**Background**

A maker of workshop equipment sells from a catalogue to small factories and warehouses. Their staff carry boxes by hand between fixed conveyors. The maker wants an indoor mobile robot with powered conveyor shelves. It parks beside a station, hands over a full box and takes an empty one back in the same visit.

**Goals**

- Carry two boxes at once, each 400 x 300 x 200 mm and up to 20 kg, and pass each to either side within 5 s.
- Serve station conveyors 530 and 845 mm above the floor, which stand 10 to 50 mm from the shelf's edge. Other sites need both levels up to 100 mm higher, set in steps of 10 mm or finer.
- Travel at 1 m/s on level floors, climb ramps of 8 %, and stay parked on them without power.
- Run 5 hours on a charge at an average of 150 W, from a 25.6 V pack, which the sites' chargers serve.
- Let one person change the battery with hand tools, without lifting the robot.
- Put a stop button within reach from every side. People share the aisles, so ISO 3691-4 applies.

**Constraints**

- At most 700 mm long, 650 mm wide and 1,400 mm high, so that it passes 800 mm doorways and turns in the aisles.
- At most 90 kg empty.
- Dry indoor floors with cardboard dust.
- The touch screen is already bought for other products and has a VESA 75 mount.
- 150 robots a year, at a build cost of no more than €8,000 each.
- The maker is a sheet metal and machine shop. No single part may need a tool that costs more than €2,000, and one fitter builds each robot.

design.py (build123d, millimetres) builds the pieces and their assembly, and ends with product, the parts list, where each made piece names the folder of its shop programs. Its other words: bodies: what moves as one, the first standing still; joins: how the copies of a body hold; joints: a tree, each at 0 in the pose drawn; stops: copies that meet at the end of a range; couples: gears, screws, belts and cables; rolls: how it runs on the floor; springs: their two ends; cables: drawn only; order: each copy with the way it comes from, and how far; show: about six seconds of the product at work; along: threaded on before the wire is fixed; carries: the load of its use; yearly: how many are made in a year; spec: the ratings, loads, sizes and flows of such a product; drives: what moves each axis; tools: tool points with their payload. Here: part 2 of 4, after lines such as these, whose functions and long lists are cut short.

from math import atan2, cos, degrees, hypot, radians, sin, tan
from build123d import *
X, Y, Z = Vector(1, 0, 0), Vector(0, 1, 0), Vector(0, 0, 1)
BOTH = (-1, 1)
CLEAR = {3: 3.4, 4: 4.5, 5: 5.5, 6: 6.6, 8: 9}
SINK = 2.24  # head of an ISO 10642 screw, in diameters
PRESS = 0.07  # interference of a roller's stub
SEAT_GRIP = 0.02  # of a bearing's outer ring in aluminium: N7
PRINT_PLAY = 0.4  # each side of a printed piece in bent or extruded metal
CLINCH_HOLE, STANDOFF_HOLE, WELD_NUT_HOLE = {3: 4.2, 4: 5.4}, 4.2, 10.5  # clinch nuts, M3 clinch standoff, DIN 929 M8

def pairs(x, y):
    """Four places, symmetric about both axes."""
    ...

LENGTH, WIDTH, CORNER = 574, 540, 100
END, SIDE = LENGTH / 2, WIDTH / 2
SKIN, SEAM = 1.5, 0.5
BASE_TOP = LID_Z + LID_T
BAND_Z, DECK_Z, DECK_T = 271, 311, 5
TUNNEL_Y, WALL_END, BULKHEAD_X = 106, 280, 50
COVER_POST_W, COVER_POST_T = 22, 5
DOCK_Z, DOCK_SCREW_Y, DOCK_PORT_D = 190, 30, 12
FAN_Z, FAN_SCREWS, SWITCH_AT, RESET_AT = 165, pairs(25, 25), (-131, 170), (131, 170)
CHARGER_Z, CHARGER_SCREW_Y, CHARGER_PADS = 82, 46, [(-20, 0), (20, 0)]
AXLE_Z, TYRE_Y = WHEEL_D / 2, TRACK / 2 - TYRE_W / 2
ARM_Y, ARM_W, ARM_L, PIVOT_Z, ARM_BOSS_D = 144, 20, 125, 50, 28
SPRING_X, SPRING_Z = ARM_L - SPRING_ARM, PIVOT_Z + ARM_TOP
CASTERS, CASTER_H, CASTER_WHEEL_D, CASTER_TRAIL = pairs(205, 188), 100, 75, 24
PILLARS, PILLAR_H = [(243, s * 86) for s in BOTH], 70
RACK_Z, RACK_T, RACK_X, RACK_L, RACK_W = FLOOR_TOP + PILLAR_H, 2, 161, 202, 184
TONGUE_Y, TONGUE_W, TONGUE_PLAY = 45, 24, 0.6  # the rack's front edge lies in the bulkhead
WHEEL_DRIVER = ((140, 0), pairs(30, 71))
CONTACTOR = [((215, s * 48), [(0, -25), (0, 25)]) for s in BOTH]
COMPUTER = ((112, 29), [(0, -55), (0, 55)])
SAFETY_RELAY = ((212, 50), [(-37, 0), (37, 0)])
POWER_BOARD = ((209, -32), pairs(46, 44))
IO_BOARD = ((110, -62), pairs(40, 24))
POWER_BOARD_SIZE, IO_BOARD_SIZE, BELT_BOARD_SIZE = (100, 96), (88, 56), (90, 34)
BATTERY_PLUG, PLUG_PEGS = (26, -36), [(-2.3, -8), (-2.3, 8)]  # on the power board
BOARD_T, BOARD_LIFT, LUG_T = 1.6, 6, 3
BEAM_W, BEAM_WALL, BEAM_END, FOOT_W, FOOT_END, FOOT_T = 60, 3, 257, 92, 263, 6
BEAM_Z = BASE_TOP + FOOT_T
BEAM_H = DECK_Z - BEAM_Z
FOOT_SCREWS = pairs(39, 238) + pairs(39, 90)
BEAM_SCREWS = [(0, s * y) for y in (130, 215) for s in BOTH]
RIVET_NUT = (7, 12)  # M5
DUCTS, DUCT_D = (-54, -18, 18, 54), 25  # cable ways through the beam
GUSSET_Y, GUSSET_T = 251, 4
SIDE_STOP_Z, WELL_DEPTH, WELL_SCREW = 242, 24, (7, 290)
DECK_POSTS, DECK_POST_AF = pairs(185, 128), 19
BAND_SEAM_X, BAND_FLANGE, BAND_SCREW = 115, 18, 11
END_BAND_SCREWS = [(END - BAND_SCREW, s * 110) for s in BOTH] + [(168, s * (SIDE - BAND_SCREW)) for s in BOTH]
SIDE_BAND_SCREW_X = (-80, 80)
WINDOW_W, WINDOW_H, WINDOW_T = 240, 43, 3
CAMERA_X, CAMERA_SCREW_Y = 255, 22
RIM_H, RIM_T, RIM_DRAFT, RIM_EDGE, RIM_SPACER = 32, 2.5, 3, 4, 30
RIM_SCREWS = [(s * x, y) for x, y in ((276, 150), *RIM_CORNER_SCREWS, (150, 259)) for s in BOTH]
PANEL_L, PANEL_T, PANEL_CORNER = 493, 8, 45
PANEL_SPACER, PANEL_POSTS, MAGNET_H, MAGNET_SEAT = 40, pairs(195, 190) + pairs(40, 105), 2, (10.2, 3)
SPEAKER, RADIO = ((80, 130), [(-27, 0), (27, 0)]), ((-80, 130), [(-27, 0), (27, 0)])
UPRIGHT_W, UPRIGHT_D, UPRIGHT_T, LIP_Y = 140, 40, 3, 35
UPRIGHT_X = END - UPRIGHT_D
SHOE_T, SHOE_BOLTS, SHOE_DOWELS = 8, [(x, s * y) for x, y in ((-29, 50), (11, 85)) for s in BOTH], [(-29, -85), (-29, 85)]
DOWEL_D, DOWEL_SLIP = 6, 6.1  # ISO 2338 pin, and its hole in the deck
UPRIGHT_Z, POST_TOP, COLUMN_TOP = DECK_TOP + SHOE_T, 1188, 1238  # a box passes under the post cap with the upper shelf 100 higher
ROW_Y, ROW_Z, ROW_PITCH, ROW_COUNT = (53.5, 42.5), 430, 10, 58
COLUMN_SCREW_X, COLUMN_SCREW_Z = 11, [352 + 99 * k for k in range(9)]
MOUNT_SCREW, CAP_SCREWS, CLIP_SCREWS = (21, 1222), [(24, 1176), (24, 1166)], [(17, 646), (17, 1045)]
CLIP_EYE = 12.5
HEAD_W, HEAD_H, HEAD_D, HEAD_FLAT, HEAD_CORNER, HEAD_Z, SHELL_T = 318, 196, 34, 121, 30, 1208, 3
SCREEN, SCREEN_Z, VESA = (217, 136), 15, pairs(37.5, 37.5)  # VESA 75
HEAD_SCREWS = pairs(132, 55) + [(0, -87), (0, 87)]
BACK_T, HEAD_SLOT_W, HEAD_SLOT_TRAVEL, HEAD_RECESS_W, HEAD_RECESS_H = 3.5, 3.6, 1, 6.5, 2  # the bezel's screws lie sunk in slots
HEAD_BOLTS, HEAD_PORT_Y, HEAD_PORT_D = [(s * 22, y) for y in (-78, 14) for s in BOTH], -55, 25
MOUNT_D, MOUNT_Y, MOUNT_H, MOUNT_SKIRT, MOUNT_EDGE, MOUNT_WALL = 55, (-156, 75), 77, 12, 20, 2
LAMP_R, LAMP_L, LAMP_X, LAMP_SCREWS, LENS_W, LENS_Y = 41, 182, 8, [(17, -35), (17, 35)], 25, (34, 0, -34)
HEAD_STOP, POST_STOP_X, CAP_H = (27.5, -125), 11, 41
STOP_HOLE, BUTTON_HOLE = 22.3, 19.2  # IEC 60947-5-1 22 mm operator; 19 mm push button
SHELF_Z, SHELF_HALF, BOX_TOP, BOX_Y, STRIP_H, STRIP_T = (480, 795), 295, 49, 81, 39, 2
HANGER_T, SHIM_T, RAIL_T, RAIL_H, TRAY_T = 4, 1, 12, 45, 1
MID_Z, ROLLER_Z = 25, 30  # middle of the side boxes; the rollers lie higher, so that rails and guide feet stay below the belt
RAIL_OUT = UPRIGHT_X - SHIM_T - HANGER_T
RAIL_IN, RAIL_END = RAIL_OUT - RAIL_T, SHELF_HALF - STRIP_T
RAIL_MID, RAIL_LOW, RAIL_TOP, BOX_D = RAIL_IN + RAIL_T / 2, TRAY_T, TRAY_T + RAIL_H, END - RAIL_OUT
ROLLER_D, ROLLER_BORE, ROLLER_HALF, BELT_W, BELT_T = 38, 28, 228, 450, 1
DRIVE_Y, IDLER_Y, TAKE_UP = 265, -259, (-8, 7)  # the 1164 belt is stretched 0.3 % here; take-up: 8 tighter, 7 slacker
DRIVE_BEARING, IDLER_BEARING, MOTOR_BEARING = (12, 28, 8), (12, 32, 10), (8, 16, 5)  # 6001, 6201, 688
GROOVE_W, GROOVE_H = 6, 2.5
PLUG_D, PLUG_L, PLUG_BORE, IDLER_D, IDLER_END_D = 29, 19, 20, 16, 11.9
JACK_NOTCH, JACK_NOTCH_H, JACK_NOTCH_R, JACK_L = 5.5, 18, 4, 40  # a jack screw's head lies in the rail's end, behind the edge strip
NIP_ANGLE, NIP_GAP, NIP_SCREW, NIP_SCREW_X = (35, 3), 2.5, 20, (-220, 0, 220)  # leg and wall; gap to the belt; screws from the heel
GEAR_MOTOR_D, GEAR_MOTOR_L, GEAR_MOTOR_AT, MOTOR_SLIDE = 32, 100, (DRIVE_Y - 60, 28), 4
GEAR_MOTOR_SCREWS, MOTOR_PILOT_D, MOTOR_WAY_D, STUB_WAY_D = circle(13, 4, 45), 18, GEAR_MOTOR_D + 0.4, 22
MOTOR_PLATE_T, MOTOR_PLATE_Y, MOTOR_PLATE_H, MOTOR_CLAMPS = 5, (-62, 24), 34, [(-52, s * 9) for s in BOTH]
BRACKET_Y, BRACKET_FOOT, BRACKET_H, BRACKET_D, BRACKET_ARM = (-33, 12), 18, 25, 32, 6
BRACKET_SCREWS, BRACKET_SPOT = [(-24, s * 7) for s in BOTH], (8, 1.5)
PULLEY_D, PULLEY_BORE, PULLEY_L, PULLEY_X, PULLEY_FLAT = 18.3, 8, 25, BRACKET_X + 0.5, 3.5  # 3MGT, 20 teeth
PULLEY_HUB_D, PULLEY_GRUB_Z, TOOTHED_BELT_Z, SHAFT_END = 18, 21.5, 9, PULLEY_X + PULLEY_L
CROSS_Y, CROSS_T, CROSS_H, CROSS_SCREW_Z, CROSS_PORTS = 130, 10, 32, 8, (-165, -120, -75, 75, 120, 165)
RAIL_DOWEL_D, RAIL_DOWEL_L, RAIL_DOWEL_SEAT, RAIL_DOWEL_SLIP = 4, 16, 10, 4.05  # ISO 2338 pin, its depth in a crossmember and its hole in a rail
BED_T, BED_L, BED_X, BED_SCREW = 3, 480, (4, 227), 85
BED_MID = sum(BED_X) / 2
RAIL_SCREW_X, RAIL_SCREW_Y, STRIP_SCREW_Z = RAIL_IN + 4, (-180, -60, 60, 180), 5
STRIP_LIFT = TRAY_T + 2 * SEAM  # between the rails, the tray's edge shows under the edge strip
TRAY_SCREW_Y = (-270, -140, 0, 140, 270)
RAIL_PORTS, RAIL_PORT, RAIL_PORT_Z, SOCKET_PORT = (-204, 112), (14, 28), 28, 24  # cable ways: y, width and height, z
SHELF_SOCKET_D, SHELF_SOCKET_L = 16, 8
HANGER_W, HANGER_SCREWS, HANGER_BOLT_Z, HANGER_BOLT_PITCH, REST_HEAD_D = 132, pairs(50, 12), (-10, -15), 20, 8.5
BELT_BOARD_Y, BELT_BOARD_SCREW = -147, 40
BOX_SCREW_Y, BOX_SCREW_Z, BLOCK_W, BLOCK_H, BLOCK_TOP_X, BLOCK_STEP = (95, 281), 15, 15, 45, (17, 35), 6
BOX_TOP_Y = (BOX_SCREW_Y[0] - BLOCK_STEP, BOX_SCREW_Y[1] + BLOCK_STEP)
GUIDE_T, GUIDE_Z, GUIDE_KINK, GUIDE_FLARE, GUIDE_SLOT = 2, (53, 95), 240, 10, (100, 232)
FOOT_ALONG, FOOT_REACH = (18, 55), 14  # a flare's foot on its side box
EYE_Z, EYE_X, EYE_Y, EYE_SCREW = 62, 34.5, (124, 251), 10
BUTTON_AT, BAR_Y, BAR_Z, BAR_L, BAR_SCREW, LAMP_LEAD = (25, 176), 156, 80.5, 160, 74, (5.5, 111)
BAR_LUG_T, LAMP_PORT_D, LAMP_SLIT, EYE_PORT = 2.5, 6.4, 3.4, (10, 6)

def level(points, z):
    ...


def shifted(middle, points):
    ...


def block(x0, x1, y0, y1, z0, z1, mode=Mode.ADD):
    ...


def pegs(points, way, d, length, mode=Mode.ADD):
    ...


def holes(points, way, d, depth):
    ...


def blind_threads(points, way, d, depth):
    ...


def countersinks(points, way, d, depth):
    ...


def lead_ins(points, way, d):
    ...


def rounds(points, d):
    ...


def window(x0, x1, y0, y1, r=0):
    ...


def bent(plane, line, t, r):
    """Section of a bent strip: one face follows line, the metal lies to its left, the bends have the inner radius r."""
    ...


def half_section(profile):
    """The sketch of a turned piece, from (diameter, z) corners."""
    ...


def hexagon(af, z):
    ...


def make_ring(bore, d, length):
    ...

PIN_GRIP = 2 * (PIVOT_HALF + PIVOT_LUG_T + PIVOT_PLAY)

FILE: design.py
def make_lidar_head():
    with BuildPart() as head:
        with BuildSketch():
            RectangleRounded(39, 39, 8)
        extrude(amount=5)
        revolve(half_section([(0, 5), (36, 5), (32, 6), (32, 26), (29, 28), (0, 28)]), Axis.Z)
    return head.part


def make_dock_sensor():
    """Two infrared eyes on either side of a fin."""
    with BuildPart() as sensor:
        with BuildSketch():
            SlotOverall(80, 34)
            rounds([(s * DOCK_SCREW_Y, 0) for s in BOTH], CLEAR[3])
        extrude(amount=4)
        with BuildSketch(Plane.YZ):
            with Locations((8, 10)):
                RectangleRounded(46, 20, 4)
        extrude(amount=4, both=True)
        block(-41, 41, 17, 29, 0, 2)
        pegs([(s * 12, -6, 4) for s in BOTH], Z, 5, 1)
    return sensor.part


# ---- Electronics
def make_unit(size, lugs, d):
    """A boxed unit with mounting lugs."""
    reach = [max(abs(p[i]) for p in lugs) + d + 1 for i in (0, 1)]
    with BuildPart() as unit:
        with BuildSketch():
            RectangleRounded(size[0], size[1], 2)
        extrude(amount=size[2])
        block(-reach[0], reach[0], -reach[1], reach[1], 0, LUG_T)
        holes(level(lugs, 0), Z, CLEAR[d], LUG_T)
    return unit.part


def make_wheel_driver():
    with BuildPart() as driver:
        add(make_unit((92, 130, 22), WHEEL_DRIVER[1], 4))
        with Locations((0, 0, 26)), GridLocations(8, 0, 7, 1):
            Box(2, 110, 8)
        for s in BOTH:  # plugs
            block(s * 34, s * 44, -55, 55, 22, 30)
    return driver.part


def make_contactor():
    with BuildPart() as contactor:
        add(make_unit((34, 34, 40), CONTACTOR[0][1], 4))
        pegs([(s * 9, 0, 40) for s in BOTH], Z, 9, 9)
    return contactor.part


def make_computer():
    with BuildPart() as computer:
        add(make_unit((84, 96, 30), COMPUTER[1], 4))
        with Locations((-8, 0, 33)), GridLocations(0, 7, 1, 13):
            Box(60, 2, 6)
        block(26, 40, -44, 44, 30, 36)  # sockets, toward the service door
    return computer.part


def make_rack():
    with BuildPart() as rack:
        with BuildSketch():
            RectangleRounded(RACK_L, RACK_W, 5)
            tip, half = BULKHEAD_X - 4 - RACK_X, TONGUE_W / 2
            with Locations(*[(0, s * TONGUE_Y) for s in BOTH]):
                Polygon((0, -half), (0, half), (tip + 3, half), (tip, half - 3), (tip, 3 - half), (tip + 3, -half), align=None)
            with Locations((-RACK_X, 0)):
                rounds(PILLARS, CLEAR[4])
                rounds(shifted(*COMPUTER) + shifted(*SAFETY_RELAY), CLINCH_HOLE[4])
                rounds(shifted(*POWER_BOARD) + shifted(*IO_BOARD), STANDOFF_HOLE)
        extrude(amount=RACK_T)
    return rack.part


def make_board(size, fixings, peg_holes=()):
    with BuildPart() as board:
        with BuildSketch():
            RectangleRounded(*size, 2)
            rounds(fixings, 3.2)
            if peg_holes:
                rounds(peg_holes, 3)
        extrude(amount=BOARD_T)
    return board.part


def make_power_board():
    return make_board(POWER_BOARD_SIZE, POWER_BOARD[1], shifted(BATTERY_PLUG, PLUG_PEGS))


def make_io_board():
    return make_board(IO_BOARD_SIZE, IO_BOARD[1])


def make_belt_board():
    return make_board(BELT_BOARD_SIZE, [(s * BELT_BOARD_SCREW, 0) for s in BOTH])


def make_fan():
    with BuildPart() as fan:
        with BuildSketch():
            RectangleRounded(60, 60, 4)
            Circle(28.5, mode=Mode.SUBTRACT)
            Circle(12)
            with PolarLocations(20, 7):
                Rectangle(18, 5)
            rounds(FAN_SCREWS, 3)
        extrude(amount=-15)
    return fan.part


def make_charger_block():
    with BuildPart() as insulator:
        block(-52, 52, -18, 18, -SKIN - 10, -SKIN)
        with BuildSketch(Plane.XY.offset(-SKIN)):
            RectangleRounded(76, 30, 2)
        extrude(amount=SKIN + 2)
        with BuildSketch(Plane.XY.offset(2)):
            with Locations(*CHARGER_PADS):
                RectangleRounded(26.1, 22.1, 3)
        extrude(amount=-2, mode=Mode.SUBTRACT)
        for x, y in CHARGER_PADS:
            block(x - 14.1, x + 14.1, y - 12.1, y + 12.1, -1, 0, Mode.SUBTRACT)
        holes([(s * CHARGER_SCREW_Y, 0, -SKIN) for s in BOTH], -Z, 3, 7)
    return insulator.part


def make_charger_pad():
    # Its rim keeps it in the block; its spring and travel aren't drawn
    with BuildPart() as pad:
        with BuildSketch():
            RectangleRounded(26, 22, 3)
        extrude(amount=3)
        block(-14, 14, -12, 12, -1, 0)
    return pad.part


def make_main_switch():
    with BuildPart() as switch:
        block(-10.5, 10.5, -7.5, 7.5, 0, 2)
        block(-9.5, 9.5, -6.35, 6.35, -11, 0)
        block(-3.9, 3.9, -2.4, 2.4, -17, -11)
        with BuildSketch(Plane.XZ):
            Polygon((-8.3, 2), (8.3, 2), (8.3, 5), (-8.3, 3), align=None)
        extrude(amount=5, both=True)
    return switch.part


# ---- Cross beam and deck
def make_beam_foot():
    with BuildPart() as foot:
        with BuildSketch():
            RectangleRounded(FOOT_W, 2 * FOOT_END, 2)
            window(-20, 20, -235, 235, 10)
            rounds(FOOT_SCREWS, CLEAR[4])
        extrude(amount=FOOT_T)
    return foot.part


def make_cross_beam():
    with BuildPart() as beam:
        block(-BEAM_W / 2, BEAM_W / 2, -BEAM_END, BEAM_END, 0, BEAM_H)
        block(BEAM_WALL - BEAM_W / 2, BEAM_W / 2 - BEAM_WALL, -BEAM_END, BEAM_END, BEAM_WALL, BEAM_H - BEAM_WALL, Mode.SUBTRACT)
        holes([(0, y, BEAM_H) for y in DUCTS], -Z, DUCT_D, BEAM_H)
        holes(level(BEAM_SCREWS, BEAM_H), -Z, RIVET_NUT[0], BEAM_WALL)
        holes([(-BEAM_W / 2, s * (BEAM_END - WELL_SCREW[0]), WELL_SCREW[1] - BEAM_Z) for s in BOTH], X, CLEAR[3], BEAM_W)
    return beam.part


def make_gusset():
    with BuildPart() as gusset:
        with BuildSketch():
            Polygon((0, 0), (14, 0), (14, 4), (4, 55), (0, 55), align=None)
        extrude(amount=GUSSET_T / 2, both=True)
    return gusset.part


def make_button_well():
    """Closes the beam's end, and sinks the stop button so that it isn't hit in passing."""
    half, low, high, y = BEAM_W / 2 - BEAM_WALL - PRINT_PLAY, BEAM_WALL + PRINT_PLAY, BEAM_H - BEAM_WALL - PRINT_PLAY, SIDE_STOP_Z - BEAM_Z
    with BuildPart() as well:
        pegs([(0, y, 0)], -Z, 48, WELL_DEPTH)
        block(-half, half, 0, low, -WELL_DEPTH, 0, Mode.SUBTRACT)
        block(-half, half, low, high, -12, 0)
        block(-half + 9, half - 9, y + 26, high - 3, -12, 0, Mode.SUBTRACT)
        block(-BEAM_W / 2, BEAM_W / 2, 0, BEAM_H, 0, SHELL_T)
        holes([(0, y, SHELL_T)], -Z, 42, WELL_DEPTH)
        holes([(0, y, 0)], -Z, STOP_HOLE, WELL_DEPTH)
        holes([(-half, WELL_SCREW[1] - BEAM_Z, -WELL_SCREW[0])], X, 2.3, 2 * half)
    return well.part


DECK_POST_L, DECK_STUD_L, DECK_POST_THREAD = DECK_Z - BASE_TOP, 14, (8, 18)
DECK_STUD = [(0, 0), (6.2, 0), (6.2, -2), (8, -2), (8, 1 - DECK_STUD_L), (6, -DECK_STUD_L), (0, -DECK_STUD_L)]


def make_deck_post():
    with BuildPart() as post:
        extrude(hexagon(DECK_POST_AF, 0), DECK_POST_L)
        revolve(half_section(DECK_STUD), Axis.Z)
        blind_threads([(0, 0, DECK_POST_L)], -Z, *DECK_POST_THREAD)
    return post.part


def opposite(points):
    """These places, and the same turned half round."""
    return points + [(-x, -y) for x, y in points]


def make_deck_plate():
    with BuildPart() as plate:
        with BuildSketch():
            RectangleRounded(LENGTH, WIDTH, CORNER)
            for s in BOTH:
                window(s * 42, s * 150, -92, 92, 15)
                window(s * 30, s * 128, -240, -118, 15)
                window(s * 30, s * 128, 172, 240, 15)
            rounds([(0, y) for y in DUCTS], DUCT_D)
            rounds([SPEAKER[0]], 36)
            rounds(opposite(shifted((UPRIGHT_X, 0), SHOE_BOLTS)) + DECK_POSTS, CLEAR[8])
            rounds(opposite(shifted((UPRIGHT_X, 0), SHOE_DOWELS)), DOWEL_SLIP)
            rounds(BEAM_SCREWS, CLEAR[5])
            rounds(PANEL_POSTS, 4)
            rounds(opposite(END_BAND_SCREWS + [(x, SIDE - BAND_SCREW) for x in SIDE_BAND_SCREW_X]), 4)
            rounds(opposite(RIM_SCREWS) + shifted(*SPEAKER) + shifted(*RADIO), 3)
        extrude(amount=DECK_T)
        countersinks(level(pairs(CAMERA_X, CAMERA_SCREW_Y), DECK_T), -Z, 3, DECK_T)
    return plate.part


BAND_H = DECK_Z - BAND_Z


def make_end_band():
    """Origin on the robot's axis, at the band's top."""
    x, flat_x, flat_y, relief = BAND_SEAM_X + SEAM / 2, END - CORNER - 4, SIDE - CORNER - 4, 3 * SKIN
    with BuildPart() as band:
        extrude(bent(Plane.XY.offset(-BAND_H), [(x, -SIDE), (END, -SIDE), (END, SIDE), (x, SIDE)], SKIN, CORNER - SKIN), BAND_H - 1, dir=Z)
        block(x, flat_x + SKIN, -SIDE, SIDE, -relief, 0, Mode.SUBTRACT)
        block(flat_x, END, -flat_y - SKIN, flat_y + SKIN, -relief, 0, Mode.SUBTRACT)
        extrude(bent(Plane.XZ, [(END, -relief), (END, 0), (END - BAND_FLANGE, 0)], SKIN, SKIN), flat_y, both=True)
        extrude(bent(Plane.YZ.offset(x), [(SIDE, -relief), (SIDE, 0), (SIDE - BAND_FLANGE, 0)], SKIN, SKIN), flat_x - x, dir=X)
        extrude(bent(Plane.YZ.offset(x), [(BAND_FLANGE - SIDE, 0), (-SIDE, 0), (-SIDE, -relief)], SKIN, SKIN), flat_x - x, dir=X)
        block(END - SKIN, END, -55, 55, -BAND_H + 8, -9, Mode.SUBTRACT)  # the camera looks out here
        holes(level(END_BAND_SCREWS, 0), -Z, CLEAR[4], SKIN)
    return band.part


def make_side_band():
    with BuildPart() as band:
        extrude(bent(Plane.YZ, [(0, -BAND_H), (0, 0), (-BAND_FLANGE, 0)], SKIN, SKIN), BAND_SEAM_X - SEAM / 2, both=True)
        block(-BEAM_W / 2 - 1, BEAM_W / 2 + 1, -BAND_FLANGE, BEAM_END + SHELL_T + 1 - SIDE, -SKIN, 0, Mode.SUBTRACT)  # clears the beam
        holes([(x, -BAND_SCREW, 0) for x in SIDE_BAND_SCREW_X], -Z, CLEAR[4], SKIN)
    return band.part


def make_dark_window():
    with BuildPart() as pane:
        with BuildSketch():
            RectangleRounded(WINDOW_W, WINDOW_H, 7)
        extrude(amount=WINDOW_T)
    return pane.part


def make_camera():
    with BuildPart() as camera:
        with BuildSketch(Plane.YZ):
            with Locations((0, -15)):
                RectangleRounded(90, 30, 10)
        extrude(amount=12, both=True)
        holes([(12, y, -19) for y in (-28, -8, 12, 28)], -X, 9, 1)
        holes([(0, s * CAMERA_SCREW_Y, 0) for s in BOTH], -Z, 3, 6)
    return camera.part


def make_rim_dome(wall, below=0):
    """The solid under the rim's outer face, or, with a wall, under its inner face."""
    inset = wall - below * tan(radians(RIM_DRAFT))
    with BuildPart() as dome:
        with BuildSketch(Plane.XY.offset(-below)):
            RectangleRounded(LENGTH - 2 * inset, WIDTH - 2 * inset, CORNER - inset)
        extrude(amount=below + RIM_H - wall, taper=RIM_DRAFT)
        fillet(dome.edges().group_by(Axis.Z)[-1], RIM_EDGE + RIM_T - wall)
    return dome.part


RIM_EDGE_Y = UPRIGHT_W / 2 + SEAM


def make_deck_rim():
    with BuildPart() as rim:
        add(make_rim_dome(0))
        add(make_rim_dome(RIM_T), mode=Mode.SUBTRACT)
        split(bisect_by=Plane((0, RIM_EDGE_Y, 0), z_dir=Y))
        holes(level(RIM_SCREWS, RIM_H), -Z, CLEAR[3], RIM_T)
        holes(level([p for p in PANEL_POSTS if p[1] > 0], RIM_H), -Z, 14, RIM_T)
    return rim.part


def make_deck_panel():
    with BuildPart() as panel:
        with BuildSketch():
            RectangleRounded(PANEL_L, WIDTH, PANEL_CORNER)
        extrude(amount=PANEL_T)
        holes(level(PANEL_POSTS, 0), Z, *MAGNET_SEAT)
    return panel.part


# ---- Uprights: x runs outward from the face that carries the shelves
def make_shoe():
    with BuildPart() as shoe:
        with BuildSketch():
            with Locations((-4, 0)):
                RectangleRounded(78, 196, 6)
            Rectangle(UPRIGHT_D - SKIN, UPRIGHT_W - 2 * SKIN, align=(Align.MIN, Align.CENTER))
            rounds(SHOE_BOLTS, CLEAR[8])
            rounds([(CAMERA_X - UPRIGHT_X, s * CAMERA_SCREW_Y) for s in BOTH], 9)  # the camera's screws come out here
            rounds(SHOE_DOWELS, DOWEL_D)
        extrude(amount=SHOE_T)
    return shoe.part


def channel(width, depth, top):
    """A lipped channel with two rows of holes in each lip."""
    half = width / 2
    extrude(bent(Plane.XY, [(0, -LIP_Y), (0, -half), (depth, -half), (depth, half), (0, half), (0, LIP_Y)], UPRIGHT_T, UPRIGHT_T), top - UPRIGHT_Z, dir=Z)
    holes([(0, s * y, ROW_Z - UPRIGHT_Z + ROW_PITCH * k) for s in BOTH for y in ROW_Y for k in range(ROW_COUNT)], X, CLEAR[5], UPRIGHT_T)


def make_post():
    with BuildPart() as post:
        channel(UPRIGHT_W, UPRIGHT_D, POST_TOP)
        holes([(x, -UPRIGHT_W / 2, z - UPRIGHT_Z) for x, z in CAP_SCREWS], Y, CLEAR[3], UPRIGHT_W)
        holes([(x, -UPRIGHT_W / 2, z - UPRIGHT_Z) for x, z in CLIP_SCREWS], Y, CLEAR[3], UPRIGHT_T)
    return post.part


def head_holes(x, depth):
    holes([(x, u, HEAD_Z + v - UPRIGHT_Z) for u, v in HEAD_BOLTS], -X, CLEAR[4], depth)
    holes([(x, 0, HEAD_Z + HEAD_PORT_Y - UPRIGHT_Z)], -X, HEAD_PORT_D, depth)
    holes([(MOUNT_SCREW[0], -UPRIGHT_W / 2, MOUNT_SCREW[1] - UPRIGHT_Z)], Y, CLEAR[3], UPRIGHT_W)


def make_column_core():
    with BuildPart() as core:
        channel(UPRIGHT_W - 2 * SKIN, UPRIGHT_D - SKIN, COLUMN_TOP)
        head_holes(UPRIGHT_D - SKIN, UPRIGHT_T)
        holes([(COLUMN_SCREW_X, -UPRIGHT_W / 2, z - UPRIGHT_Z) for z in COLUMN_SCREW_Z], Y, 3, UPRIGHT_W)
    return core.part


def make_column_cover():
    half = UPRIGHT_W / 2
    with BuildPart() as cover:
        extrude(bent(Plane.XY.offset(SEAM), [(0, -half), (UPRIGHT_D, -half), (UPRIGHT_D, half), (0, half)], SKIN, SKIN), COLUMN_TOP - UPRIGHT_Z - SEAM, dir=Z)
        head_holes(UPRIGHT_D, SKIN)
        holes([(COLUMN_SCREW_X, -half, z - UPRIGHT_Z) for z in COLUMN_SCREW_Z], Y, CLEAR[3], UPRIGHT_W)
    return cover.part


def make_cable_clip():
    with BuildPart() as clip:
        block(-6, 6, -5, 5, -CLIP_EYE - 5.5, 0)
        holes([(0, -5, -CLIP_EYE)], Y, 7, 10)
        holes([(0, 0, 0)], -Z, 3, 7.5)
    return clip.part


def make_post_cap():
    half, nose, inner = UPRIGHT_W / 2, 28, UPRIGHT_W / 2 - UPRIGHT_T - PRINT_PLAY
    with BuildPart() as cap:
        block(-15, 11, -nose, nose, -12, CAP_H)
        fillet(cap.edges().filter_by(Axis.Z).group_by(Axis.X)[0], 8)
        block(0, UPRIGHT_D, -half, half, 0, CAP_H)
        pegs([(0, -nose, -20)], Y, 20, 2 * nose)  # eyes for a cable tie
        holes([(0, -nose, -20)], Y, 9, 2 * nose)
        block(-10, 12, SHELL_T - nose, nose - SHELL_T, -31, CAP_H - SHELL_T, Mode.SUBTRACT)
        block(SHELL_T, UPRIGHT_D - SHELL_T, 8 - inner, inner - 8, 0, SHELL_T, Mode.SUBTRACT)
        block(MOUNT_WALL, UPRIGHT_D - MOUNT_WALL, MOUNT_WALL - half, half - MOUNT_WALL, SHELL_T, CAP_H - SHELL_T, Mode.SUBTRACT)
        for s in BOTH:
            block(15, 33, s * (inner - 8), s * inner, -30, 0)
            holes([(x, s * inner, z - POST_TOP) for x, z in CAP_SCREWS], -Y * s, 4, 8)
        holes([(POST_STOP_X, 0, CAP_H)], -Z, STOP_HOLE, SHELL_T)
    return cap.part


def make_mount_body(wall, roof):
    """The solid under the lamp mount's outer face, or, with a wall and a roof, under its inner face."""
    (y0, y1), step, seat = MOUNT_Y, -UPRIGHT_W / 2 - SEAM - wall, HEAD_Z + HEAD_H / 2 + SEAM - COLUMN_TOP
    with BuildPart() as body:
        block(wall, MOUNT_D - wall, y0 + wall, y1 - wall, wall - MOUNT_SKIRT, MOUNT_H - roof)
        fillet(body.faces().sort_by(Axis.Y)[0].edges().sort_by(Axis.Z)[:3] + body.edges().filter_by(Axis.Y).group_by(Axis.Z)[0], MOUNT_EDGE - wall)
        block(0, MOUNT_D, step, y1, -MOUNT_SKIRT, MOUNT_EDGE - MOUNT_SKIRT, Mode.SUBTRACT)
        block(wall, MOUNT_D - wall, step, y1 - wall, wall, MOUNT_EDGE)
        with BuildSketch(Plane.XY.offset(seat)):
            with Locations((LAMP_X, 0)):
                SlotOverall(LAMP_L + 2 - 2 * wall, 2 * (LAMP_R + 1 - wall), rotation=90)
        extrude(amount=MOUNT_H - roof - seat)
    return body.part


def make_lamp_mount():
    """Caps the column; x runs rearward from the column's front face."""
    inner = UPRIGHT_W / 2 - SKIN - UPRIGHT_T - PRINT_PLAY
    with BuildPart() as mount:
        add(make_mount_body(0, 0))
        add(make_mount_body(MOUNT_WALL, SHELL_T), mode=Mode.SUBTRACT)
        block(0, MOUNT_WALL, -100, 62, 14, MOUNT_H - 8, Mode.SUBTRACT)  # the head's back closes this side
        block(8, UPRIGHT_D - 4, -50, 50, 0, MOUNT_WALL, Mode.SUBTRACT)
        holes([(*HEAD_STOP, -MOUNT_SKIRT)], Z, 30, MOUNT_SKIRT)  # for the stop button's nut
        for s in BOTH:
            block(12, 26, s * (inner - 8), s * inner, -22, 0)
            block(0, MOUNT_D, s * (inner - 8), s * inner, 0, 8)  # carries the lug when the stop button is struck
            holes([(UPRIGHT_D - MOUNT_SCREW[0], s * inner, MOUNT_SCREW[1] - COLUMN_TOP)], -Y * s, 4, 8)
        holes([(*HEAD_STOP, MOUNT_H)], -Z, STOP_HOLE, SHELL_T)
        holes(level(shifted((LAMP_X, 0), LAMP_SCREWS), MOUNT_H), -Z, CLEAR[4], SHELL_T)
        holes([(LAMP_X + LAMP_SCREWS[0][0], 0, MOUNT_H)], -Z, 14, SHELL_T)
    return mount.part


def lens_band(y):
    with BuildSketch(Plane.XZ.offset(-y)) as band:
        Circle(LAMP_R)
        Circle(LAMP_R - 3, mode=Mode.SUBTRACT)
        split(bisect_by=Plane((0, 13, 0), z_dir=Y))
    return band.sketch


def make_lamp():
    with BuildPart() as lamp:
        with BuildSketch():
            SlotOverall(LAMP_L, 2 * LAMP_R, rotation=90)
            split(bisect_by=Plane.YZ)
        revolve(axis=Axis((0, 0, 0), (0, -1, 0)), revolution_arc=180)
        for y in LENS_Y:
            extrude(lens_band(y), LENS_W / 2, both=True, mode=Mode.SUBTRACT)
        holes(level(LAMP_SCREWS, 0), Z, 4, 10)
    return lamp.part


def make_lens():
    with BuildPart() as lens:
        extrude(lens_band(0), LENS_W / 2, both=True)
    return lens.part


def head_outline(z, inset):
    w, h, flat = HEAD_W / 2 - inset, HEAD_H / 2 - inset, HEAD_FLAT - 0.4 * inset
    with BuildSketch(Plane.XY.offset(z)) as outline:
        with BuildLine():
            for s in BOTH:
                Line((-flat, s * h), (flat, s * h))
                ThreePointArc((s * flat, h), (s * w, 0), (s * flat, -h))
        make_face()
        fillet(outline.vertices(), HEAD_CORNER - inset)
    return outline.sketch


def make_bezel():
    """z runs forward from the column's front face."""
    with BuildPart() as bezel:
        extrude(head_outline(BACK_T, 0), HEAD_D - BACK_T, dir=Z)
        fillet(bezel.edges().group_by(Axis.Z)[-1], 3)
        extrude(head_outline(BACK_T, SHELL_T), HEAD_D - BACK_T - SHELL_T, dir=Z, mode=Mode.SUBTRACT)
        block(-SCREEN[0] / 2, SCREEN[0] / 2, -SCREEN[1] / 2, SCREEN[1] / 2, 0, HEAD_D, Mode.SUBTRACT)
        pegs(level(HEAD_SCREWS, BACK_T), Z, 9, HEAD_D - BACK_T - SHELL_T)
        holes(level(HEAD_SCREWS, BACK_T), Z, 4, 8)
    return bezel.part


def make_head_back():
    """Its slots point at the middle, so that the two shells may shrink unequally."""
    with BuildPart() as back:
        extrude(head_outline(0, 0), BACK_T, dir=Z)
        extrude(head_outline(BACK_T, SHELL_T + 0.3), 3, dir=Z)  # lip that centres the bezel
        extrude(head_outline(BACK_T, SHELL_T + 2.3), 3, dir=Z, mode=Mode.SUBTRACT)
        for s in BOTH:
            block(-120, 120, s * VESA[3][1] - 1, s * VESA[3][1] + 1, 0, 10)
            block(s * HEAD_BOLTS[1][0] - 1, s * HEAD_BOLTS[1][0] + 1, -80, 80, 0, 10)
        pegs(level(VESA, 0), Z, 13, SCREEN_Z)
        pegs(level(HEAD_BOLTS, 0), Z, 12, 11)
        countersinks(level(VESA, 0), Z, 4, SCREEN_Z)
        for width, depth in ((HEAD_SLOT_W, BACK_T), (HEAD_RECESS_W, HEAD_RECESS_H)):
            with BuildSketch():
                with Locations(*[Location((x, y, 0), degrees(atan2(y, x))) for x, y in HEAD_SCREWS]):
                    SlotCenterToCenter(HEAD_SLOT_TRAVEL, width)
            extrude(amount=depth, mode=Mode.SUBTRACT)
        holes(level(HEAD_BOLTS, 0), Z, 5, 11)
        holes([(0, HEAD_PORT_Y, 0)], Z, HEAD_PORT_D, BACK_T)
    return back.part


def make_screen():
    with BuildPart() as screen:
        Box(SCREEN[0] + 18, SCREEN[1] + 17, HEAD_D - SHELL_T - SCREEN_Z - 0.3, align=(Align.CENTER, Align.CENTER, Align.MIN))
        Box(SCREEN[0] - 0.8, SCREEN[1] - 0.8, HEAD_D - SCREEN_Z - 0.3, align=(Align.CENTER, Align.CENTER, Align.MIN))
        holes(level(VESA, 0), Z, 4, 7)
    return screen.part


def make_stop_body():
    with BuildPart() as body:
        revolve(half_section([(0, 9), (27, 9), (27, 0), (22, 0), (22, -14), (20, -14), (20, -38), (0, -38)]), Axis.Z)
    return body.part


def make_stop_cap():
    with BuildPart() as cap:
        revolve(half_section([(0, 9), (29, 9), (29, 23), (39, 26), (40, 27), (40, 30), (37, 31.5), (20, 32.5), (0, 32.5)]), Axis.Z)
    return cap.part


def make_stop_collar():
    with BuildPart() as collar:
        revolve(half_section([(STOP_HOLE, 0), (52, 0), (52, 3), (50, 4), (39, 4), (38, 1), (STOP_HOLE, 1)]), Axis.Z)
    return collar.part


def make_push_button():
    with BuildPart() as button:
        revolve(half_section([(0, 5), (17, 5), (18, 4), (22, 4), (23, 7), (27, 7), (31, 3), (31, 0), (19, 0), (19, -12), (17, -12), (17, -22), (0, -22)]), Axis.Z)
    return button.part


def make_panel_nut(d):
    with BuildPart() as nut:
        extrude(hexagon(d + 3, 0), -4)
        holes([(0, 0, 0)], -Z, d, 4)
    return nut.part


# ---- Shelf
def rail():
    """What both rails have: x runs outward from the inner face, z from the shelf's underside. Inside."""
    (_, seat, width), middle = DRIVE_BEARING, RAIL_T / 2
    with BuildSketch(Plane.YZ) as side:
        with Locations((0, RAIL_LOW)):
            Rectangle(2 * RAIL_END, RAIL_H, align=(Align.CENTER, Align.MIN))
        with Locations((IDLER_Y + sum(TAKE_UP) / 2, ROLLER_Z)):
            SlotCenterToCenter(TAKE_UP[1] - TAKE_UP[0], IDLER_BEARING[0], mode=Mode.SUBTRACT)
        with Locations(*[(y, RAIL_PORT_Z) for y in RAIL_PORTS]):
            RectangleRounded(*RAIL_PORT, 6, mode=Mode.SUBTRACT)
        with Locations((-RAIL_END, ROLLER_Z)):
            RectangleRounded(2 * JACK_NOTCH, JACK_NOTCH_H, JACK_NOTCH_R, mode=Mode.SUBTRACT)
        rounds([(DRIVE_Y, ROLLER_Z)], STUB_WAY_D)
        rounds([(s * CROSS_Y, ROLLER_Z) for s in BOTH], RAIL_DOWEL_SLIP)  # dowels set the two rails' bearing seats in line
        rounds(shifted((0, MID_Z), HANGER_SCREWS + [p for y in BOX_SCREW_Y for p in pairs(y, BOX_SCREW_Z)]), 5)
    extrude(side.sketch, RAIL_T)
    holes([(0, DRIVE_Y, ROLLER_Z)], X, seat - SEAT_GRIP, width)
    lead_ins([(0, DRIVE_Y, ROLLER_Z)], X, seat - SEAT_GRIP)
    lead_ins([(0, s * CROSS_Y, ROLLER_Z) for s in BOTH], X, RAIL_DOWEL_SLIP)
    holes([(middle, -RAIL_END, ROLLER_Z)], Y, CLEAR[5], RAIL_END + IDLER_Y)  # the jack screw pulls the idler's axle toward the end
    countersinks([(RAIL_T, y, ROLLER_Z + z) for y, z in pairs(CROSS_Y, CROSS_SCREW_Z)], -X, 4, RAIL_T)
    blind_threads([(RAIL_SCREW_X - RAIL_IN, y, RAIL_TOP) for y in RAIL_SCREW_Y], -Z, 3, 6)
    blind_threads([(middle, y, RAIL_LOW) for y in TRAY_SCREW_Y], Z, 3, 6)
    for s in BOTH:
        blind_threads([(middle, s * RAIL_END, STRIP_SCREW_Z)], -Y * s, 3, 5)


def make_rail():
    """The rear rail, which carries the motor and the board."""
    with BuildPart() as rear:
        rail()
        with BuildSketch(Plane.YZ):
            with Locations(GEAR_MOTOR_AT):  # the motor slides to tension its toothed belt
                SlotCenterToCenter(MOTOR_SLIDE, MOTOR_WAY_D)
                with Locations(*MOTOR_CLAMPS):
                    Circle(5 / 2)
            with Locations((0, MID_Z)):
                RectangleRounded(SOCKET_PORT, SOCKET_PORT, 6)
            with Locations(*[(BELT_BOARD_Y + s * BELT_BOARD_SCREW, MID_Z) for s in BOTH]):
                Circle(3 / 2)
        extrude(amount=RAIL_T, mode=Mode.SUBTRACT)
    return rear.part


def make_front_rail():
    with BuildPart() as front:
        rail()
        mirror(about=Plane.YZ, mode=Mode.REPLACE)
    return front.part


def make_crossmember():
    with BuildPart() as member:
        Box(2 * RAIL_IN, CROSS_T, CROSS_H)
        holes([(x, -CROSS_T / 2, 0) for x in CROSS_PORTS], Y, 22, CROSS_T)
        blind_threads([(s * BED_MID + k * BED_SCREW, 0, CROSS_H / 2) for s in BOTH for k in BOTH], -Z, 3, 6)
        for s in BOTH:
            blind_threads([(s * RAIL_IN, 0, k * CROSS_SCREW_Z) for k in BOTH], -X * s, 4, 10)
            holes([(s * RAIL_IN, 0, 0)], -X * s, RAIL_DOWEL_D, RAIL_DOWEL_SEAT)
    return member.part


def make_bed():
    """One half of the slider bed: the belt's guide runs between the halves.."""
    with BuildPart() as bed:
        with BuildSketch():
            RectangleRounded(BED_X[1] - BED_X[0], BED_L, 2)
            with GridLocations(40, 0, 5, 1):
                SlotOverall(220, 20, rotation=90, mode=Mode.SUBTRACT)
            with GridLocations(40, 380, 5, 2):
                SlotOverall(80, 20, rotation=90, mode=Mode.SUBTRACT)
        extrude(amount=BED_T)
        countersinks(level(pairs(BED_SCREW, CROSS_Y), BED_T), -Z, 3, BED_T)
    return bed.part


SEAT_D, SEAT_L = IDLER_BEARING[1] - SEAT_GRIP, IDLER_BEARING[2]
STUB_Z = ROLLER_HALF - SEAT_L
# The outer seat takes the idler's bearing, the inner one the drive roller's stub.
ROLLER_END = [(ROLLER_D, ROLLER_HALF - 0.5), (ROLLER_D - 1, ROLLER_HALF), (SEAT_D + 1, ROLLER_HALF), (SEAT_D, ROLLER_HALF - 0.5), (SEAT_D, STUB_Z),
              (PLUG_D + 0.6, STUB_Z), (PLUG_D, STUB_Z - 0.3), (PLUG_D, STUB_Z - PLUG_L - 1), (ROLLER_BORE, STUB_Z - PLUG_L - 1)]


def make_roller():
    half = [(ROLLER_D - 2 * GROOVE_H, GROOVE_W / 2), (ROLLER_D, GROOVE_W / 2), *ROLLER_END]
    with BuildPart() as roller:
        revolve(half_section(half + [(d, -z) for d, z in half[::-1]]), Axis.Z)
    return roller.part

JOURNAL_D, COLLAR_D, PLUG_FIT = DRIVE_BEARING[0] + 0.01, SEAT_D - 0.1, PLUG_D + PRESS
STUB_FLAT = [PULLEY_X + PULLEY_GRUB_Z - 4 - STUB_Z, SHAFT_END - STUB_Z]
ROLLER_STUB = [(d, x - STUB_Z) for d, x in [(0, SHAFT_END), (PULLEY_BORE - 1, SHAFT_END), (PULLEY_BORE - 0.02, SHAFT_END - 0.5), (PULLEY_BORE - 0.02, PULLEY_X), (JOURNAL_D - 1, PULLEY_X),
               (JOURNAL_D, PULLEY_X - 0.5), (JOURNAL_D, RAIL_IN), (16, RAIL_IN), (16, ROLLER_HALF), (COLLAR_D, ROLLER_HALF), (COLLAR_D, STUB_Z),
               (PLUG_FIT, STUB_Z), (PLUG_FIT, STUB_Z - PLUG_L + 1), (PLUG_D - 1, STUB_Z - PLUG_L), (PLUG_BORE, STUB_Z - PLUG_L), (PLUG_BORE, STUB_Z + 2), (0, STUB_Z + 2)]]


def make_roller_stub():
    with BuildPart() as stub:
        revolve(half_section(ROLLER_STUB), Axis.Z)
        block(-PULLEY_BORE, PULLEY_BORE, PULLEY_FLAT, PULLEY_BORE, *STUB_FLAT, Mode.SUBTRACT)
    return stub.part


IDLER_END = RAIL_OUT - SEAM
IDLER_AXLE = [(IDLER_D, STUB_Z), (JOURNAL_D, STUB_Z), (JOURNAL_D, ROLLER_HALF), (IDLER_END_D, ROLLER_HALF + 1), (IDLER_END_D, IDLER_END - 0.5), (IDLER_END_D - 1, IDLER_END), (0, IDLER_END)]


def make_idler_axle():
    with BuildPart() as axle:
        revolve(half_section(IDLER_AXLE + [(d, -z) for d, z in IDLER_AXLE[::-1]]), Axis.Z)
        holes([(0, IDLER_D / 2, s * RAIL_MID) for s in BOTH], -Y, 5, IDLER_D)
    return axle.part


def make_motor_plate():
    """Carries the gear motor and slides on the rail."""
    with BuildPart() as plate:
        with BuildSketch():
            with Locations((sum(MOTOR_PLATE_Y) / 2, 0)):
                RectangleRounded(MOTOR_PLATE_Y[1] - MOTOR_PLATE_Y[0], MOTOR_PLATE_H, 3)
            rounds([(0, 0)], MOTOR_PILOT_D)
            rounds(BRACKET_SCREWS, 4)
            with Locations(*MOTOR_CLAMPS):
                SlotCenterToCenter(MOTOR_SLIDE, CLEAR[5], mode=Mode.SUBTRACT)
        extrude(amount=MOTOR_PLATE_T)
        countersinks(level(GEAR_MOTOR_SCREWS, MOTOR_PLATE_T), -Z, 3, MOTOR_PLATE_T)
    return plate.part


BRACKET_SEAT_D, BRACKET_WAY_D = MOTOR_BEARING[1] - 0.015, 13  # less grip on this thin ring


def make_bearing_bracket():
    """Reaches over the motor's pulley and bears the end of its shaft."""
    with BuildPart() as bracket:
        block(*BRACKET_Y, -BRACKET_H / 2, BRACKET_H / 2, 0, BRACKET_D)
        block(BRACKET_Y[0] + BRACKET_FOOT, BRACKET_Y[1], -BRACKET_H, BRACKET_H, 0, BRACKET_D - BRACKET_ARM, Mode.SUBTRACT)
        holes([(0, 0, BRACKET_D)], -Z, BRACKET_WAY_D, BRACKET_ARM)
        holes([(0, 0, BRACKET_D)], -Z, BRACKET_SEAT_D, MOTOR_BEARING[2])
        lead_ins([(0, 0, BRACKET_D)], -Z, BRACKET_SEAT_D)
        holes(level(BRACKET_SCREWS, BRACKET_D), -Z, CLEAR[4], BRACKET_D)
        holes(level(BRACKET_SCREWS, BRACKET_D), -Z, *BRACKET_SPOT)
    return bracket.part


def loop(span, d, t):
    """Section of an endless belt t thick round two wheels."""
    with BuildSketch(Plane.YZ) as section:
        SlotCenterToCenter(span, d + 2 * t)
        SlotCenterToCenter(span, d, mode=Mode.SUBTRACT)
    return section.sketch


def make_belt():
    guide = GROOVE_H - 0.3
    with BuildPart() as belt:
        extrude(loop(DRIVE_Y - IDLER_Y, ROLLER_D, BELT_T), BELT_W / 2, both=True)
        extrude(loop(DRIVE_Y - IDLER_Y, ROLLER_D - 2 * guide, guide), GROOVE_W / 2 - 0.5, both=True)
    return belt.part


def make_toothed_belt():
    with BuildPart() as belt:
        extrude(loop(hypot(DRIVE_Y - GEAR_MOTOR_AT[0], ROLLER_Z - GEAR_MOTOR_AT[1]), PULLEY_D, 1.3), 7.5, both=True)
    return belt.part


def make_pulley():
    """The teeth lie next to the bearing and the hub outside, with one set screw on the flat and one square to it."""
    with BuildPart() as pulley:
        revolve(half_section([(PULLEY_BORE, 0), (24, 0), (24, 1), (PULLEY_D, 1), (PULLEY_D, 17), (24, 17), (24, 18), (PULLEY_HUB_D, 18), (PULLEY_HUB_D, PULLEY_L), (PULLEY_BORE, PULLEY_L)]), Axis.Z)
        for way in (X, Y):
            holes([(0, 0, PULLEY_GRUB_Z)], way, 4, PULLEY_HUB_D)
    return pulley.part


def make_gear_motor():
    with BuildPart() as motor:
        d = GEAR_MOTOR_D
        revolve(half_section([(PULLEY_BORE + 0.1, 2), (17.9, 2), (17.9, 0), (d, 0), (d, -40), (d - 2, -40), (d - 2, 8 - GEAR_MOTOR_L), (d - 6, 8 - GEAR_MOTOR_L), (d - 6, -GEAR_MOTOR_L), (0, -GEAR_MOTOR_L),
                              (0, -12.1), (12.1, -12.1), (12.1, -9.9), (PULLEY_BORE + 0.1, -9.9)]), Axis.Z)
        holes(level(GEAR_MOTOR_SCREWS, 0), -Z, 3, 6)
    return motor.part


def make_gear_motor_shaft():
    tip = MOTOR_PLATE_T + BRACKET_D
    with BuildPart() as shaft:
        revolve(half_section([(0, -12), (12, -12), (12, -10), (PULLEY_BORE - 0.01, -10), (PULLEY_BORE - 0.01, tip - 0.5), (PULLEY_BORE - 1, tip), (0, tip)]), Axis.Z)
        block(-PULLEY_BORE, PULLEY_BORE, PULLEY_FLAT, PULLEY_BORE, PULLEY_X - RAIL_OUT, SHAFT_END - RAIL_OUT, Mode.SUBTRACT)
    return shaft.part


HANGER_BOLTS = [[(s * y, z - k * HANGER_BOLT_PITCH) for s in BOTH for k in (0, 1)] for y, z in zip(ROW_Y, HANGER_BOLT_Z)]


def make_hanger():
    """Its two bolt patterns, half a pitch apart, set a shelf in steps of 5. The steps of its lower edge land on the heads of two rest screws.."""
    edge = [(HANGER_W / 2, RAIL_TOP)]
    for y, z in zip(ROW_Y, HANGER_BOLT_Z):
        ledge = z - 2 * HANGER_BOLT_PITCH + REST_HEAD_D / 2
        edge += [(edge[-1][0], ledge), (y - REST_HEAD_D / 2 - 0.25, ledge)]
    tongue, low = edge[-1][0], HANGER_BOLT_Z[1] - 2 * HANGER_BOLT_PITCH
    edge += [(tongue, low), (tongue - 3, low - 3)]
    with BuildPart() as hanger:
        with BuildSketch() as face:
            Polygon(*edge[::-1], *[(-y, z) for y, z in edge], align=None)
            fillet(face.vertices().group_by(Axis.Y)[-1], 4)
            rounds(HANGER_BOLTS[0] + HANGER_BOLTS[1], CLEAR[5])
            rounds([(0, MID_Z)], SHELF_SOCKET_D + 0.2)
        extrude(amount=HANGER_T)
        countersinks(level(shifted((0, MID_Z), HANGER_SCREWS), HANGER_T), -Z, 5, HANGER_T)
    return hanger.part


def make_hanger_shim():
    """Drops over a hanger's started bolts and fills the play in which the shelf was lowered."""
    tail, half = -HANGER_BOLT_PITCH - 8, (ROW_Y[0] - ROW_Y[1]) / 2
    with BuildPart() as shim:
        with BuildSketch():
            with Locations((0, tail)):
                RectangleRounded(26, RAIL_TOP - HANGER_BOLT_Z[0] - tail, 2, align=(Align.CENTER, Align.MIN))
            with Locations(*[(s * half, tail) for s in BOTH]):
                SlotCenterToCenter(-2 * tail, CLEAR[5], rotation=90, mode=Mode.SUBTRACT)
        extrude(amount=SHIM_T)
    return shim.part


def make_nut_bar():
    """A rest screw in its lowest hole keeps it on the upright, with or without the shelf.."""
    with BuildPart() as bar:
        with BuildSketch():
            RectangleRounded(14, 2 * HANGER_BOLT_PITCH + 16, 2)
            rounds([(0, k * HANGER_BOLT_PITCH) for k in (-1, 0, 1)], 5)
        extrude(amount=COVER_POST_T)
    return bar.part


def make_shelf_socket():
    """The shelf's only connection: the feed plugs in here.."""
    d = SHELF_SOCKET_D
    with BuildPart() as socket:
        revolve(half_section([(0, SHELF_SOCKET_L), (d, SHELF_SOCKET_L), (d, 2), (d + 4, 2), (d + 4, 0), (d, 0), (d, -12), (0, -12)]), Axis.Z)
    return socket.part


def make_box_block():
    """Carries a side box."""
    depth, y = BOX_D - SKIN, BLOCK_STEP - (BLOCK_W - 4) / 2
    with BuildPart() as spacer:
        with BuildSketch(Plane.XZ.offset(-BLOCK_STEP / 2 - y)) as side:
            Rectangle(depth, BLOCK_H, align=(Align.MIN, Align.CENTER))
            chamfer(side.vertices().group_by(Axis.X)[-1], SKIN)
            window(-10, 31, -10.5, 10.5, 3)
        extrude(amount=BLOCK_W / 2, both=True)
        holes([(depth, 0, s * BOX_SCREW_Z) for s in BOTH], -X, CLEAR[5], depth)
        for s in BOTH:
            blind_threads([(x, BLOCK_STEP, s * BLOCK_H / 2) for x in BLOCK_TOP_X], -Z * s, 3, 5.5)
    return spacer.part


def box_cover(closed):
    """A side box on the +y side: x runs outward from the rail."""
    gap, bend = 0.2, 2 * SKIN
    plan = [(gap, BOX_Y), (BOX_D, BOX_Y)] + ([(BOX_D, SHELF_HALF), (gap, SHELF_HALF)] if closed else [(BOX_D, RAIL_END)])
    extrude(bent(Plane.XY, plan, SKIN, SKIN), BOX_TOP - bend - 1, dir=Z)
    for y in [BOX_Y] + [SHELF_HALF - SKIN] * closed:
        block(gap, BOX_D - bend - 1, y, y + SKIN, 0, BOX_TOP)
    extrude(bent(Plane.XZ.offset(-BOX_Y - bend - 0.5), [(BOX_D, 30), (BOX_D, BOX_TOP), (gap, BOX_TOP)], SKIN, SKIN), SHELF_HALF - BOX_Y - 2 * bend - 1, dir=Y)
    holes([(BOX_D, y, MID_Z + s * BOX_SCREW_Z) for y in BOX_SCREW_Y for s in BOTH], -X, CLEAR[5], SKIN)
    holes([(x, y, BOX_TOP) for x in BLOCK_TOP_X for y in BOX_TOP_Y], -Z, CLEAR[3], SKIN)


def make_button_box():
    with BuildPart() as box:
        box_cover(False)
        holes([(*BUTTON_AT, BOX_TOP)], -Z, BUTTON_HOLE, SKIN)
        holes([(*LAMP_LEAD, BOX_TOP)], -Z, LAMP_PORT_D, SKIN)
        block(0, LAMP_LEAD[0], LAMP_LEAD[1] - LAMP_SLIT / 2, LAMP_LEAD[1] + LAMP_SLIT / 2, BOX_TOP - SKIN, BOX_TOP, Mode.SUBTRACT)  # the lamp bar's lead is laid in from the edge
    return box.part


def make_button_box_mirrored():
    with BuildPart() as box:
        add(make_button_box())
        mirror(about=Plane.XZ, mode=Mode.REPLACE)
    return box.part


def make_sensor_box():
    with BuildPart() as box:
        box_cover(True)
        holes([(EYE_X, y + s * EYE_SCREW, BOX_TOP) for y in EYE_Y for s in BOTH], -Z, CLEAR[3], SKIN)
        with BuildSketch(Plane.XY.offset(BOX_TOP)):  # a sensor's plug passes here
            with Locations(*[(EYE_X, y) for y in EYE_Y]):
                RectangleRounded(*EYE_PORT, 1.5, rotation=90)
        extrude(amount=-SKIN, mode=Mode.SUBTRACT)
    return box.part


def make_sensor_box_mirrored():
    with BuildPart() as box:
        add(make_sensor_box())
        mirror(about=Plane.XZ, mode=Mode.REPLACE)
    return box.part


def make_edge_strip():
    with BuildPart() as strip:
        with BuildSketch():
            Polygon((-END, 0), (RAIL_OUT, 0), (RAIL_OUT, STRIP_H), (-RAIL_OUT, STRIP_H), (-RAIL_OUT, BOX_TOP), (-END, BOX_TOP), align=None)
            window(-RAIL_IN, RAIL_IN, 0, STRIP_LIFT)
            rounds([(s * RAIL_MID, STRIP_SCREW_Z) for s in BOTH], CLEAR[3])
        extrude(amount=STRIP_T / 2, both=True)
    return strip.part


NIP_REACH = ROLLER_D / 2 + BELT_T + NIP_GAP + NIP_ANGLE[1]  # from a roller's axis to the angle's heel


def make_nip_bar():
    """An angle that stands on the tray close to the belt, so that no finger is drawn in."""
    leg, wall = NIP_ANGLE
    with BuildPart() as bar:
        with BuildSketch(Plane.YZ):
            Polygon((0, 0), (leg, 0), (leg, wall), (wall, wall), (wall, leg), (0, leg), align=None)
        extrude(amount=RAIL_IN - SEAM, both=True)
        holes([(x, NIP_SCREW, 0) for x in NIP_SCREW_X], Z, CLINCH_HOLE[4], wall)
    return bar.part


def make_cable_saddle():
    """Keeps the leads off the belt's return run.."""
    with BuildPart() as saddle:
        block(-8, 8, -11, 11, -1.5, 0)
        block(-3, 3, -11, 11, -30, 0)
        block(-3, 3, -9, 9, -28, -2, Mode.SUBTRACT)
    return saddle.part


def make_shelf_tray():
    with BuildPart() as tray:
        with BuildSketch() as plan:
            Rectangle(LENGTH - 2 * SKIN - SEAM, 2 * RAIL_END - SEAM)
            for s in BOTH:
                window(s * (RAIL_OUT - SEAM), s * END, -BOX_Y - SKIN - SEAM, BOX_Y + SKIN + SEAM)
            fillet(plan.vertices(), 2)
            Rectangle(2 * (RAIL_IN - SEAM), 2 * SHELF_HALF)
            rounds([(s * RAIL_MID, y) for y in TRAY_SCREW_Y for s in BOTH], CLEAR[3])
            with Locations(*[(x, s * (IDLER_Y + sum(TAKE_UP) / 2 - NIP_REACH + NIP_SCREW)) for x in NIP_SCREW_X for s in BOTH]):
                SlotCenterToCenter(TAKE_UP[1] - TAKE_UP[0], CLEAR[4], rotation=90, mode=Mode.SUBTRACT)
        extrude(amount=TRAY_T)
    return tray.part


def guide():
    """A load guide: x runs outward from the rail's outer face, z from the shelf's underside."""
    low, top = GUIDE_Z
    plan = [(GUIDE_FLARE, -SHELF_HALF), (0, -GUIDE_KINK), (0, GUIDE_KINK), (GUIDE_FLARE, SHELF_HALF)]
    extrude(bent(Plane.XY.offset(low), plan, GUIDE_T, 2 * GUIDE_T), top - low, dir=Z)
    extrude(bent(Plane.XZ, [(-RAIL_T - 2, RAIL_TOP), (0, RAIL_TOP), (0, low)], GUIDE_T, GUIDE_T), GUIDE_KINK - 8, both=True)
    holes([(RAIL_SCREW_X - RAIL_OUT, y, RAIL_TOP) for y in RAIL_SCREW_Y], Z, CLEAR[3], GUIDE_T)
    for s in BOTH:
        with BuildSketch(Plane.YZ) as slot:
            with Locations((s * sum(GUIDE_SLOT) / 2, EYE_Z)):
                SlotOverall(GUIDE_SLOT[1] - GUIDE_SLOT[0], 10)
        extrude(slot.sketch, -GUIDE_T, mode=Mode.SUBTRACT)
        along = Vector(GUIDE_FLARE, s * (SHELF_HALF - GUIDE_KINK))
        flare, out = along.normalized(), along.normalized().cross(Z) * s
        kink = Vector(0, s * GUIDE_KINK)
        foot = bent(Plane(kink + flare * FOOT_ALONG[0], x_dir=out, z_dir=out.cross(Z)), [(-GUIDE_T, low + 1), (-GUIDE_T, BOX_TOP), (FOOT_REACH, BOX_TOP)], GUIDE_T, GUIDE_T)
        extrude(foot, FOOT_ALONG[1] - FOOT_ALONG[0], dir=flare)
        holes([(BLOCK_TOP_X[0], s * BOX_TOP_Y[1], BOX_TOP)], Z, CLEAR[3], GUIDE_T)
        with BuildSketch(Plane(kink + along + Z * top, x_dir=flare, z_dir=flare.cross(Z))) as corner:
            Rectangle(4, 4, align=Align.MAX)
            rounds([(-4, -4)], 8)
        extrude(corner.sketch, GUIDE_T, both=True, mode=Mode.SUBTRACT)


def make_front_guide():
    with BuildPart() as front:
        guide()
        holes([(0, s * BAR_Y + k * BAR_SCREW, BAR_Z) for s in BOTH for k in BOTH], -X, 3, GUIDE_T)
    return front.part


def make_rear_guide():
    flare = Vector(SHELF_HALF - GUIDE_KINK, -GUIDE_FLARE).normalized()
    with BuildPart() as rear:
        guide()
        for s in BOTH:  # the end beams pass here
            holes([(GUIDE_FLARE, s * (EYE_Y[1] - 1), EYE_Z)], Vector(-flare.X, -s * flare.Y, 0), 9, 2 * GUIDE_FLARE)
    return rear.part


def make_lamp_bar():
    with BuildPart() as bar:
        with BuildSketch():
            RectangleRounded(BAR_L, 21, 3)
            rounds([(s * BAR_SCREW, 0) for s in BOTH], CLEAR[3])
        extrude(amount=BAR_LUG_T)
        with BuildSketch():
            RectangleRounded(2 * BAR_SCREW - 10, 21, 3)
        extrude(amount=7)
        pegs([(10 * k, y, 7) for k in range(-6, 7) for y in (-5, 5)], Z, 4, 1)
    return bar.part


def make_load_sensor():
    with BuildPart() as sensor:
        block(-7.5, 7.5, -14.5, 14.5, 0, 21)
        chamfer(sensor.edges().group_by(Axis.Z)[-1], 1)
        holes([(-7.5, 0, EYE_Z - BOX_TOP)], X, 8, 0.5)
        holes([(0, s * EYE_SCREW, 0) for s in BOTH], Z, 3, 7.5)
    return sensor.part


# ---- Standard parts
def make_button_screw(d, length):  # ISO 7380
    head, high = {3: (5.7, 1.65), 4: (7.6, 2.2), 5: (9.5, 2.75), 6: (10.5, 3.3)}[d]
    with BuildPart() as screw:
        revolve(half_section([(0, -length), (d, -length), (d, 0), (head, 0), (head, 0.2 * high), (0.82 * head, 0.65 * high), (0.45 * head, high), (0, high)]), Axis.Z)
        extrude(hexagon(0.62 * d, high), -0.6 * high, mode=Mode.SUBTRACT)
    return screw.part


def make_cap_screw(d, length):  # ISO 4762
    head = {3: 5.5, 4: 7, 5: 8.5, 6: 10, 8: 13}[d]
    with BuildPart() as screw:
        revolve(half_section([(0, -length), (d, -length), (d, 0), (head, 0), (head, d), (0, d)]), Axis.Z)
        extrude(hexagon(0.8 * d, d), -0.55 * d, mode=Mode.SUBTRACT)
    return screw.part


def make_sunk_screw(d, length):  # ISO 10642
    with BuildPart() as screw:
        revolve(half_section([(0, -length), (d, -length), (d, (1 - SINK) * d / 2), (SINK * d, 0), (0, 0)]), Axis.Z)
        extrude(hexagon(0.62 * d, 0), -0.44 * d, mode=Mode.SUBTRACT)
    return screw.part


def make_tapping_screw():
    with BuildPart() as screw:
        revolve(half_section([(0, -9.5), (0.6, -9.5), (2.9, -7.2), (2.9, 0), (5.5, 0), (5.5, 1.4), (3.6, 2.4), (0, 2.4)]), Axis.Z)
    return screw.part


def make_pin(d, length):
    with BuildPart() as pin:
        pegs([(0, 0, 0)], Z if length > 0 else -Z, d, abs(length))
    return pin.part


def make_nut(d, af, high):
    with BuildPart() as nut:
        extrude(hexagon(af, 0), high)
        holes([(0, 0, 0)], Z, d, high)
    return nut.part


def make_weld_nut():  # DIN 929 M8
    with BuildPart() as nut:
        extrude(hexagon(14, 0), 6.5)
        pegs([(0, 0, 0)], -Z, WELD_NUT_HOLE - 0.1, 0.9)
        holes([(0, 0, -0.9)], Z, 8, 7.4)
    return nut.part


def make_clinch_nut(d):
    body, high = {3: (6.3, 1.5), 4: (7.9, 2)}[d]
    with BuildPart() as nut:
        revolve(half_section([(d, high), (body, high), (body, 0), (CLINCH_HOLE[d], 0), (CLINCH_HOLE[d], -0.9), (d, -0.9)]), Axis.Z)
    return nut.part


def make_insert(d, length):
    with BuildPart() as insert:
        pegs([(0, 0, 0)], -Z, d + 1, length)
        holes([(0, 0, 0)], -Z, d, length)
    return insert.part


def make_rivet_nut():
    with BuildPart() as nut:
        pegs([(0, 0, 0)], -Z, *RIVET_NUT)
        holes([(0, 0, 0)], -Z, 5, RIVET_NUT[1])
    return nut.part


def make_grommet(d, length):
    with BuildPart() as grommet:
        revolve(half_section([(d - 3, 1.5), (d + 3, 1.5), (d + 4, 0), (d, 0), (d, 0.5 - length), (d - 1, -length), (d - 3, -length)]), Axis.Z)
    return grommet.part


def make_standoff(d, length, stud):
    with BuildPart() as standoff:
        extrude(hexagon({3: 5.5, 4: 7, 5: 8}[d], 0), length)
        pegs([(0, 0, 0)], -Z, d, stud)
        holes([(0, 0, length)], -Z, d, min(length - 0.5, 2.5 * d))
    return standoff.part


def make_e_clip():  # DIN 6799 9
    with BuildPart() as clip:
        with BuildSketch():
            Circle(9.25)
            Circle(4.5, mode=Mode.SUBTRACT)
            window(0, 10, -3.8, 3.8)
        extrude(amount=1.1)
    return clip.part


def make_inner_ring(bore, d, width):
    return make_ring(bore, bore + 0.32 * (d - bore), width)


def make_outer_ring(bore, d, width):
    return make_ring(bore + 0.32 * (d - bore) + 0.1, d, width)


# ---- Where each copy stands
def facing(point, normal):
    """An upright face: z is its normal, y points up."""
    return Plane(Vector(point), x_dir=Z.cross(normal), z_dir=normal).location


def each(frames, places):
    return [frame * place for frame in frames for place in places]


def spots(points):
    return [Pos(*p) for p in points]


OVER, HALF_TURN = Rot(180, 0, 0), Rot(0, 0, 180)
TURNS = [HALF_TURN, Pos()]  # front, then rear; near, then far
ALONG_X = Rot(0, 90, 0)
WHEELS = [facing((0, s * TYRE_Y, AXLE_Z), Y * s) for s in BOTH]
ARMS = [facing((ARM_L, s * ARM_Y, PIVOT_Z), Y) for s in BOTH]
PIN_HEAD_Y = ARM_Y + PIN_GRIP / 2
RODS = [Pos(SPRING_X, s * ARM_Y, 0) for s in BOTH]
SWIVELS = spots(level(CASTERS, CASTER_H))
